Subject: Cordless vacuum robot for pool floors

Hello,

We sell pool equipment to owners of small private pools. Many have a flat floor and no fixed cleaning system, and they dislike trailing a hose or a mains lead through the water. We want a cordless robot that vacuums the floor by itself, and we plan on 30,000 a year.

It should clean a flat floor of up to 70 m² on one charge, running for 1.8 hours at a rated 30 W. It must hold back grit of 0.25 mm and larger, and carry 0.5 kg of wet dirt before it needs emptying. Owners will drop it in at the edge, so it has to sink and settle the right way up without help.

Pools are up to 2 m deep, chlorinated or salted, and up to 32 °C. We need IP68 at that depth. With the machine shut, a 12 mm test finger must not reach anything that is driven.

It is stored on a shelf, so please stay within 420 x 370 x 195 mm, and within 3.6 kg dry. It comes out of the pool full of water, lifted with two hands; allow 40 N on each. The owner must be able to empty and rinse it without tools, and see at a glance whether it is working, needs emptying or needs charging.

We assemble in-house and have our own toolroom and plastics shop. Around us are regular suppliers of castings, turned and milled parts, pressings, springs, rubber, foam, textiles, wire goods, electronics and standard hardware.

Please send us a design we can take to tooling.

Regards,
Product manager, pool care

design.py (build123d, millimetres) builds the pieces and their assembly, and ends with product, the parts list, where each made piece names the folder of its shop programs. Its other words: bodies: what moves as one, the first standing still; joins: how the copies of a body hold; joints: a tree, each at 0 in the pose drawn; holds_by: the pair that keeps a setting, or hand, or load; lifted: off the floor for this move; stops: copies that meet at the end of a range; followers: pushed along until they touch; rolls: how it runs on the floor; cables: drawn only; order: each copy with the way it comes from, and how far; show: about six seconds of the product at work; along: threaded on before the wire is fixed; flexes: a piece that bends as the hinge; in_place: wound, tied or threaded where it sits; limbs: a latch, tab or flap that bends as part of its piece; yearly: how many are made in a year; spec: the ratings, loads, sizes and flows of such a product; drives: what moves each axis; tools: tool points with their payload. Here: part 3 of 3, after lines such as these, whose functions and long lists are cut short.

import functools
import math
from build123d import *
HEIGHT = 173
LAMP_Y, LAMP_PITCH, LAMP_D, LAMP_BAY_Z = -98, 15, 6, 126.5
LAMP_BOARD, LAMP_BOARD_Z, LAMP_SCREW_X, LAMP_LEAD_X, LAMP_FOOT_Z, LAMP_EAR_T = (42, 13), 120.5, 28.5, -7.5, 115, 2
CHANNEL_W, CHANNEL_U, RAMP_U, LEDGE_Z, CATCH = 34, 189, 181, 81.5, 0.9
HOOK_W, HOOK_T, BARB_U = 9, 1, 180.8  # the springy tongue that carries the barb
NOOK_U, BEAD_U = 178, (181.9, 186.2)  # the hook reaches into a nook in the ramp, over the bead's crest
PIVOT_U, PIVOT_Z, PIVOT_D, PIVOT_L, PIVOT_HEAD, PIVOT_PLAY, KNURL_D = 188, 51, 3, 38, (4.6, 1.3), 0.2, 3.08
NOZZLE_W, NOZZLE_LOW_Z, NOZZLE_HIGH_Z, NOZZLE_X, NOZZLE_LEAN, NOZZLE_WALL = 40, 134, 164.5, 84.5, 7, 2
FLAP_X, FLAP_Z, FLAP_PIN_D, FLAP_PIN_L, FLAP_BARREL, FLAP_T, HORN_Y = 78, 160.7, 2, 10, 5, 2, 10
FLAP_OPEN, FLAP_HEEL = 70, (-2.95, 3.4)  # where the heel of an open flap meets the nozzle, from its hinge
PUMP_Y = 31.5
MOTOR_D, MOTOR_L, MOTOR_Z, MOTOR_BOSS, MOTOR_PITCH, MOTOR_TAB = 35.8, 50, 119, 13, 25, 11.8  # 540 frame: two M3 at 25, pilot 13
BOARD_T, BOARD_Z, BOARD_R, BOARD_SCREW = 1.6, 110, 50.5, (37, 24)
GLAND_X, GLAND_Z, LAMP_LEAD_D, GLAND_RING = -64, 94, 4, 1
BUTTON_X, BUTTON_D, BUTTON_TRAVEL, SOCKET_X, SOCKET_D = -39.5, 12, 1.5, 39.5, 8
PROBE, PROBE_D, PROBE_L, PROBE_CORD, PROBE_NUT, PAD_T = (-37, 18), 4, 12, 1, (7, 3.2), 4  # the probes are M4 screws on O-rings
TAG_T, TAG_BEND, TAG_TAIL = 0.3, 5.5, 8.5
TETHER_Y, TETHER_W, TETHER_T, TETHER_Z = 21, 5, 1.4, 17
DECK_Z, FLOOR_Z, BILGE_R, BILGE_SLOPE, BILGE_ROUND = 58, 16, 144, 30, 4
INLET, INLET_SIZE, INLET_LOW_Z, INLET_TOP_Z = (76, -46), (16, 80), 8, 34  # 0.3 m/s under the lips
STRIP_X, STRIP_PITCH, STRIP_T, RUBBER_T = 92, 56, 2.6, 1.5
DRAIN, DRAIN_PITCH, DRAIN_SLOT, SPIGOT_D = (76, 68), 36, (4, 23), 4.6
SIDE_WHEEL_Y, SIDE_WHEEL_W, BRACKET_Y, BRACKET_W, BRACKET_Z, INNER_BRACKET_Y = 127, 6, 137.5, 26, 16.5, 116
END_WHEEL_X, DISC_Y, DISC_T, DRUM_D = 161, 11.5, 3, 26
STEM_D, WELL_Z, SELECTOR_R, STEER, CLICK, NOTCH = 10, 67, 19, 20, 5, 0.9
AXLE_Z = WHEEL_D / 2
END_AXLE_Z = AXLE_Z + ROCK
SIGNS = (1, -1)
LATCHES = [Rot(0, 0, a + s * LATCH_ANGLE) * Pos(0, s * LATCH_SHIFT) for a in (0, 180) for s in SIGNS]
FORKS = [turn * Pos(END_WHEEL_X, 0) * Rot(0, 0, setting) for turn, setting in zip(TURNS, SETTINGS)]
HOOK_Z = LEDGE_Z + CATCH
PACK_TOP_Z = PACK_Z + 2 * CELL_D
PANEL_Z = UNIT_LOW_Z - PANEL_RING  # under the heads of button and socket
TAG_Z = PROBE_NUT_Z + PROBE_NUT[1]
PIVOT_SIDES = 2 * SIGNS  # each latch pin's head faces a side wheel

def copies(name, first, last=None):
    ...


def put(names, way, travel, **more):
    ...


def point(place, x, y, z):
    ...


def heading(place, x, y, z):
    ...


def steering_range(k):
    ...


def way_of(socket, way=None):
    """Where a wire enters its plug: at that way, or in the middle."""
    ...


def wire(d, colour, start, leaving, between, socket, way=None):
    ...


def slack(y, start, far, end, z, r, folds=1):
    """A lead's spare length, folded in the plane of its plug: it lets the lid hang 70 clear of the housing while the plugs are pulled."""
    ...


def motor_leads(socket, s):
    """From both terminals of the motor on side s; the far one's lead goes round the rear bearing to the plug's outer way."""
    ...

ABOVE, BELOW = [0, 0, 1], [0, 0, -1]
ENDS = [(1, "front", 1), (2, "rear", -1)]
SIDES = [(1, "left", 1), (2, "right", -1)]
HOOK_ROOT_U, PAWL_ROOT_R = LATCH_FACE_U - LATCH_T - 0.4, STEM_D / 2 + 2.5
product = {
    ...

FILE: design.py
    "joints": [
        *[{"name": f"{end} pump", "type": "hinge", "on": "frame", "moves": f"{end} pump", "at": [0, -s * PUMP_Y, MOTOR_Z], "axis": BELOW} for k, end, s in ENDS],
        *[{"name": f"{end} flap", "type": "hinge", "on": "frame", "moves": f"{end} flap", "at": [s * FLAP_X, 0, FLAP_Z], "axis": [0, -s, 0], "range": [0, FLAP_OPEN], "holds_by": "load"} for k, end, s in ENDS],
        *[{"name": f"{end} steering", "type": "hinge", "on": "frame", "moves": f"{end} fork", "at": [s * END_WHEEL_X, 0, DECK_Z], "axis": ABOVE, "range": steering_range(k),
           "holds_by": [f"Steering selector-{k}", "Tray-1"]} for k, end, s in ENDS],
        *[{"name": f"{end} wheel", "type": "hinge", "on": f"{end} fork", "moves": f"{end} wheel", "at": [s * END_WHEEL_X, 0, END_AXLE_Z], "axis": heading(FORKS[k - 1], 0, s, 0)} for k, end, s in ENDS],
        *[{"name": f"{side} wheel", "type": "hinge", "on": "frame", "moves": f"{side} wheel", "at": [0, s * SIDE_WHEEL_Y, AXLE_Z], "axis": [0, 1, 0]} for k, side, s in SIDES],
        *[{"name": f"latch {k}", "type": "hinge", "on": "frame", "moves": f"latch {k}", "at": point(place, PIVOT_U, 0, PIVOT_Z), "axis": heading(place, 0, 1, 0), "range": [0, 90],
           "holds_by": [f"Latch-{k}", "Shell-1"]} for k, place in enumerate(LATCHES, 1)],
        {"name": "button", "type": "slide", "on": "frame", "moves": "button", "at": [BUTTON_X, 0, PANEL_Z], "axis": ABOVE, "range": [0, BUTTON_TRAVEL], "holds_by": "hand"},  # its own spring returns it
        {"name": "socket cap", "type": "hinge", "on": "frame", "moves": "socket cap", "at": [SOCKET_X, TETHER_Y - 6, TETHER_Z - TETHER_T / 2], "axis": [1, 0, 0], "range": [0, 90],
         "flexes": "Socket cap-1", "lifted": True, "holds_by": ["Socket cap-1", "Charging socket-1"]},
    ],
    "stops": [
        *[{"joint": f"{end} flap", "at": at, "between": [f"Outlet flap-{k}", "Dome-1"]} for k, end, s in ENDS for at in (0, FLAP_OPEN)],
        *[{"joint": f"{end} steering", "at": at, "between": [f"{end} pawl", "Tray-1"]} for k, end, s in ENDS for at in steering_range(k)],
        *[{"joint": f"latch {k}", "at": 90, "between": [f"Latch-{k}", "Tray-1"]} for k in range(1, 5)],
    ],
    "limbs": [
        *[{"name": f"{end} drain", "of": f"Drain flap-{k}", "box": [[60, DRAIN[1] - 35, -1], [STRIP_X - 5, DRAIN[1] + 35, 3]],
           "at": [s * (STRIP_X - 5), s * DRAIN[1], FLOOR_Z - RUBBER_T], "axis": [0, -s, 0], "range": [0, 25]} for k, end, s in ENDS],
        *[{"name": f"{end} inlet", "of": f"Inlet flap-{k}", "box": [[60, INLET[1] - 50, -1], [STRIP_X - 5, INLET[1] + 50, 3]],
           "at": [s * (STRIP_X - 5), s * INLET[1], INLET_TOP_Z + RUBBER_T], "axis": [0, s, 0], "range": [0, 50]} for k, end, s in ENDS],
        *[{"name": f"hook {k}", "of": f"Latch-{k}", "box": [[NOOK_U, -HOOK_W / 2 - 0.5, LEDGE_Z], [HOOK_ROOT_U, HOOK_W / 2 + 0.5, HOOK_Z + HOOK_T + 0.3]],
           "at": point(place, HOOK_ROOT_U, 0, HOOK_Z + HOOK_T), "axis": heading(place, 0, 1, 0), "range": [0, 7]} for k, place in enumerate(LATCHES, 1)],
        *[{"name": f"{end} pawl", "of": f"Steering selector-{k}", "box": [[-SELECTOR_R - 2, -7, WELL_Z - 1], [-PAWL_ROOT_R, 7, WELL_Z + 3]],
           "at": point(FORKS[k - 1], -PAWL_ROOT_R, 0, WELL_Z + 2.1), "axis": heading(FORKS[k - 1], 0, 1, 0), "range": [0, 5]} for k, end, s in ENDS],
    ],
    "followers": [
        *[{"joint": f"hook {k}", "between": [f"hook {k}", "Shell-1"], "toward": -1} for k in range(1, 5)],
        *[{"joint": f"{end} pawl", "between": [f"{end} pawl", "Tray-1"], "toward": -1} for k, end, s in ENDS],
    ],
    # One pump runs at a time, direct drive; its jet pushes the robot toward the other end with 1.2 N.
    "drives": [{"joint": f"{end} pump", "by": [f"Motor-{k}", f"Motor shaft-{k}"], "rated": 0.035, "peak": 0.09, "speed": 4000 * 6} for k, end, s in ENDS],
    "tools": [{"on": "Tray-1", "at": [INLET[0], INLET[1], INLET_LOW_Z], "payload_kg": 0.5}],
    "rolls": {"along": [1, 0, 0], "wheels": [[f"{end} wheel", f"End wheel-{k}"] for k, end, s in ENDS] + [[f"{side} wheel", f"Side wheel-{k}"] for k, side, s in SIDES]},
    # Rails: VBAT 11.1 V from the pack's protection board, 2.6 A running, 6 A stalled, fused at 5 A; VSW, VBAT behind the main switch Q3; +3V3, 20 mA, from U2;
    # VCHG 12.6 V 1.8 A from the charging socket, fused at 2.5 A. The switch Q4 passes it to VBAT only between 0 and 45 C, and from a supply under 13 V; open, it leaves the socket dead.
    # Front and rear motor: on VSW, by MOSFETs Q1 and Q2 with flyback diodes, over one 10 milliohm shunt, by J2 and J3 and 18 AWG pairs. The controller cuts a stall, and so does the motor's thermal cut-out. No brakes, no encoders.
    # Pack and its thermistor: J1. Charging socket: J4. Power button: J5; it turns Q3 on, the controller holds it, and a long press or the watchdog drops it and both motors. Water probes: J6.
    # Gate driver: U4. Wall sensor: accelerometer U3 on the board. Lamps: J7 and a four-core lead through the gland to the potted lamp board.
    "cables": [
        *motor_leads("J2", -1), *motor_leads("J3", 1),
        *[wire(d, colour, (18, y, PACK_TOP_Z), ABOVE, slack(y, 18, -8, 43, PACK_TOP_Z + 7.5, 6.5), "J1", k)
          for k, (d, colour) in enumerate(((2, "red"), (1.2, "white"), (2, "black"))) for y in [way_of("J1", k)[1]]],
        *[wire(1.6, colour, (SOCKET_X, s * 2, PANEL_Z + 17), ABOVE, slack(way_of("J4", k)[1], 43, 6, 43, 67, 6), "J4", k) for k, (s, colour) in enumerate(((1, "red"), (-1, "black")))],
        *[wire(1.2, "yellow", (BUTTON_X, s * 2.5, PANEL_Z + 23), ABOVE, slack(way_of("J5", k)[1], -43, -24, -43, 66, 4, 2), "J5", k) for k, s in enumerate(SIGNS)],
        wire(1.2, "blue", (PROBE[0] - TAG_BEND, PROBE[1], TAG_Z + TAG_TAIL), ABOVE, [((-32, 5, 47), (0, -1, 0.4)), *slack(way_of("J6", 0)[1], -43, -24, -43, 66, 4, 2)], "J6", 0),
        wire(1.2, "blue", (PROBE[0] - TAG_BEND, -PROBE[1], TAG_Z + TAG_TAIL), ABOVE, slack(way_of("J6", 1)[1], -43, -24, -43, 66, 4, 2), "J6", 1),
        wire(LAMP_LEAD_D, "black", (LAMP_LEAD_X, LAMP_Y, LAMP_BOARD_Z - BOARD_T), BELOW, [
            ((LAMP_LEAD_X, LAMP_Y, LAMP_FOOT_Z - 4), BELOW), ((LAMP_LEAD_X - 16, LAMP_Y, GLAND_Z), (-1, 0, 0)), ((-85, -62, GLAND_Z), (-1, 1.4, 0)), ((-104, -16, GLAND_Z), (0, 1, 0)),
            ((GLAND_X - 24, 0, GLAND_Z), (1, 0, 0)), ((GLAND_X + 9, 0, GLAND_Z), (1, 0, 0)), ((-44.7, 0, 90), (1, 0, -0.9)), ((-34.5, 0, 86), (1, 0, 0))], "J7"),
    ],
    "order": [
        {"group": "drive", "steps": [{"put": ["Motor plate-1"]}, *[put([f"Motor-{k}", f"Motor shaft-{k}"], BELOW, 50) for k in (1, 2)],
            put(copies("Spring washer", 1, 4), ABOVE, 10), put(copies("Motor screw", 1, 4), ABOVE, 10)]},
        {"group": "board", "steps": [{"put": ["Control board-1"]}, put(["Battery header-1", *copies("Motor header", 1, 2), *copies("Signal header", 1, 3), "Lamp header-1"], BELOW, 10)]},
        {"group": "lid", "steps": [
            {"put": ["Housing lid-1"]}, put(copies("Probe O-ring", 1, 2), BELOW, 5), put(copies("Water probe", 1, 2), BELOW, 20),
            put(copies("Probe nut", 1, 2), ABOVE, 65), put(copies("Solder tag", 1, 2), ABOVE, 65), put(copies("Probe nut", 3, 4), ABOVE, 65), put(["Button seal-1", "Socket seal-1"], BELOW, 5),
            put(["Power button-1", "Button plunger-1"], BELOW, 30), put("Charging socket-1", BELOW, 25), put(["Button nut-1", "Socket nut-1"], ABOVE, 65),
            put("Socket cap-1", BELOW, 10), put("Washer-13", BELOW, 10), put("Short screw-19", BELOW, 15),
            put("Battery pad-1", ABOVE, 65), put("Battery pack-1", ABOVE, 65), put("Battery strap-1", ABOVE, 60), put(copies("Short screw", 7, 8), ABOVE, 65),
            put("Housing O-ring-1", ABOVE, 15)]},
        {"group": "lamps", "steps": [{"put": ["Lamp cover-1"]}, put("Lamp board-1", BELOW, 10), {"put": ["Potting-1"], "in_place": "poured"}]},
        # The lamps' lead goes through the gland before its contacts are put into their plug, and so before the lid is shut; the plugs hang on their leads
        {"group": "unit", "steps": [
            {"put": ["Housing-1"]}, put("Window O-ring-1", BELOW, 55), put("Gland seal-1", (-1, 0, 0), 15), put("Cable gland-1", (-1, 0, 0), 15),
            put("@drive", BELOW, 95), put(copies("Short screw", 9, 14), BELOW, 60),
            put(copies("Shaft seal", 1, 2), ABOVE, 40), put(copies("Shaft seal", 3, 4), ABOVE, 40), put(copies("Slinger", 1, 2), ABOVE, 30),
            put("@board", BELOW, 55), put(copies("Short screw", 15, 18), BELOW, 50), put(["Battery plug-1", *copies("Motor plug", 1, 2), *copies("Signal plug", 1, 3), "Lamp plug-1"], BELOW, 45),
            put("@lid", BELOW, 25), put(copies("Medium screw", 11, 18), BELOW, 20)]},
        *[{"group": f"handle {k}", "steps": [{"put": [f"Handle-{k}"]}, put(f"Handle liner-{k}", BELOW, 60)]} for k in (1, 2)],
        {"group": "dome", "steps": [{"put": ["Dome-1"]}, *[step for k, end, s in ENDS for step in (
            put(f"Outlet flap-{k}", (s, 0, 0), 15), put(f"Flap pin-{2 * k - 1}", (0, s, 0), 12), put(f"Flap pin-{2 * k}", (0, -s, 0), 12))]]},
        {"group": "top", "steps": [
            {"put": ["Shell-1"]}, put("@handle 1", ABOVE, 35), put("@handle 2", ABOVE, 35), put(copies("Stout screw", 1, 4), BELOW, 60),
            put(copies("Float", 1, 2), ABOVE, 55), put(copies("Pod", 1, 2), ABOVE, 70), put(copies("Medium screw", 5, 10), BELOW, 30),
            put("@lamps", BELOW, 70), put(copies("Lamp screw", 1, 2), BELOW, 65),
            put("@unit", BELOW, 105), put(copies("Stout screw", 5, 8), BELOW, 65), put("Volute-1", ABOVE, 40),
            put(copies("Washer", 9, 10), ABOVE, 30), put(copies("Impeller", 1, 2), ABOVE, 30), put(copies("Washer", 11, 12), ABOVE, 15), put(copies("Impeller nut", 1, 2), ABOVE, 15),
            put("@dome", ABOVE, 50), put(copies("Dome screw", 1, 4), BELOW, 90)]},
        *[{"group": f"{end} fork", "steps": [{"put": [f"Fork-{k}"]}, put(f"End wheel-{k}", BELOW, 45), put(f"End axle pin-{k}", heading(FORKS[k - 1], 0, 1, 0), 45)]} for k, end, s in ENDS],
        # Frame and mesh leave the mould as one
        {"group": "filter", "steps": [{"put": ["Filter frame-1"]}, put("Filter mesh-1", BELOW, 10), put(["Filter seal-1", "Collar seal-1"], BELOW, 10)]},
        {"put": ["Tray-1"]}, put(copies("Drain mesh", 1, 2), ABOVE, 55), put("Seam gasket-1", ABOVE, 10),
        put(copies("Inlet flap", 1, 2) + copies("Ballast plate", 1, 2), ABOVE, 45), put(copies("Clamp strip", 1, 2) + copies("Ballast plate", 3, 4), ABOVE, 45), put(copies("Washer", 1, 4), ABOVE, 45),
        put(copies("Medium screw", 1, 4) + copies("Medium screw", 19, 22), ABOVE, 50),
        put(copies("Drain flap", 1, 2) + copies("Brush strip", 1, 2), BELOW, 15), put(copies("Washer", 5, 8), BELOW, 10), put(copies("Short screw", 1, 4), BELOW, 20),
        put(copies("Side wheel", 1, 2), BELOW, 45), *[put(f"Side axle pin-{k}", (0, s, 0), 55) for k, side, s in SIDES],
        put("@front fork", BELOW, 65), put("@rear fork", BELOW, 65), put(copies("Steering selector", 1, 2), ABOVE, 15), put(copies("Short screw", 5, 6), ABOVE, 15),
        put("@filter", ABOVE, 20), put("@top", ABOVE, 70),
        *[step for k, (place, s) in enumerate(zip(LATCHES, PIVOT_SIDES), 1) for step in (
            {"put": [f"Latch-{k}"], "path": [[0, 0, 1], heading(place, 20, 0, 0)]},
            put(f"Latch pin-{k}", heading(place, 0, s, 0), 45))],
    ],
    "show": [
        {"light": True, "seconds": 0.2},
        {"move": {"front pump": 360, "front flap": 60, "front inlet": 45, "rear inlet": 45}, "seconds": 0.6},
        {"move": {"front pump": 2520, "roll": -260}, "seconds": 1.5, "steady": True},
        {"move": {"front flap": 0, "rear flap": 60, "rear pump": 360}, "seconds": 0.6},
        {"move": {"rear pump": 2520, "roll": 0}, "seconds": 1.5, "steady": True},
        {"move": {"rear flap": 0, "front inlet": 0, "rear inlet": 0}, "seconds": 0.4},
        {"move": {f"latch {k}": 90 for k in range(1, 5)}, "seconds": 0.5},
        {"move": {f"{end} steering": steering_range(k)[0] for k, end, s in ENDS}, "seconds": 0.5},
        {"move": {"front steering": 0, "rear steering": 0, **{f"latch {k}": 0 for k in range(1, 5)}}, "seconds": 0.5},
    ],
    "spec": {
        "size": [376, 334, HEIGHT],
        "grams": 3200,
        "volts": 11.1, "watts": 30, "ip": 68, "run_hours": 1.8,
        "flows": [{"of": "water", "bar": 0.1, "in": [s * INLET[0], s * INLET[1], INLET_LOW_Z + 3], "out": [s * (NOZZLE_X - 2), 0, NOZZLE_LOW_Z + 8],
                   "open": {f"{end} flap": 60, "front inlet": 45, "rear inlet": 45}, "bore": 7} for k, end, s in ENDS],
        "loads": [{"on": f"Handle-{k}", "newtons": 40, "way": ABOVE} for k in (1, 2)],  # lifted out full of water
    },
}
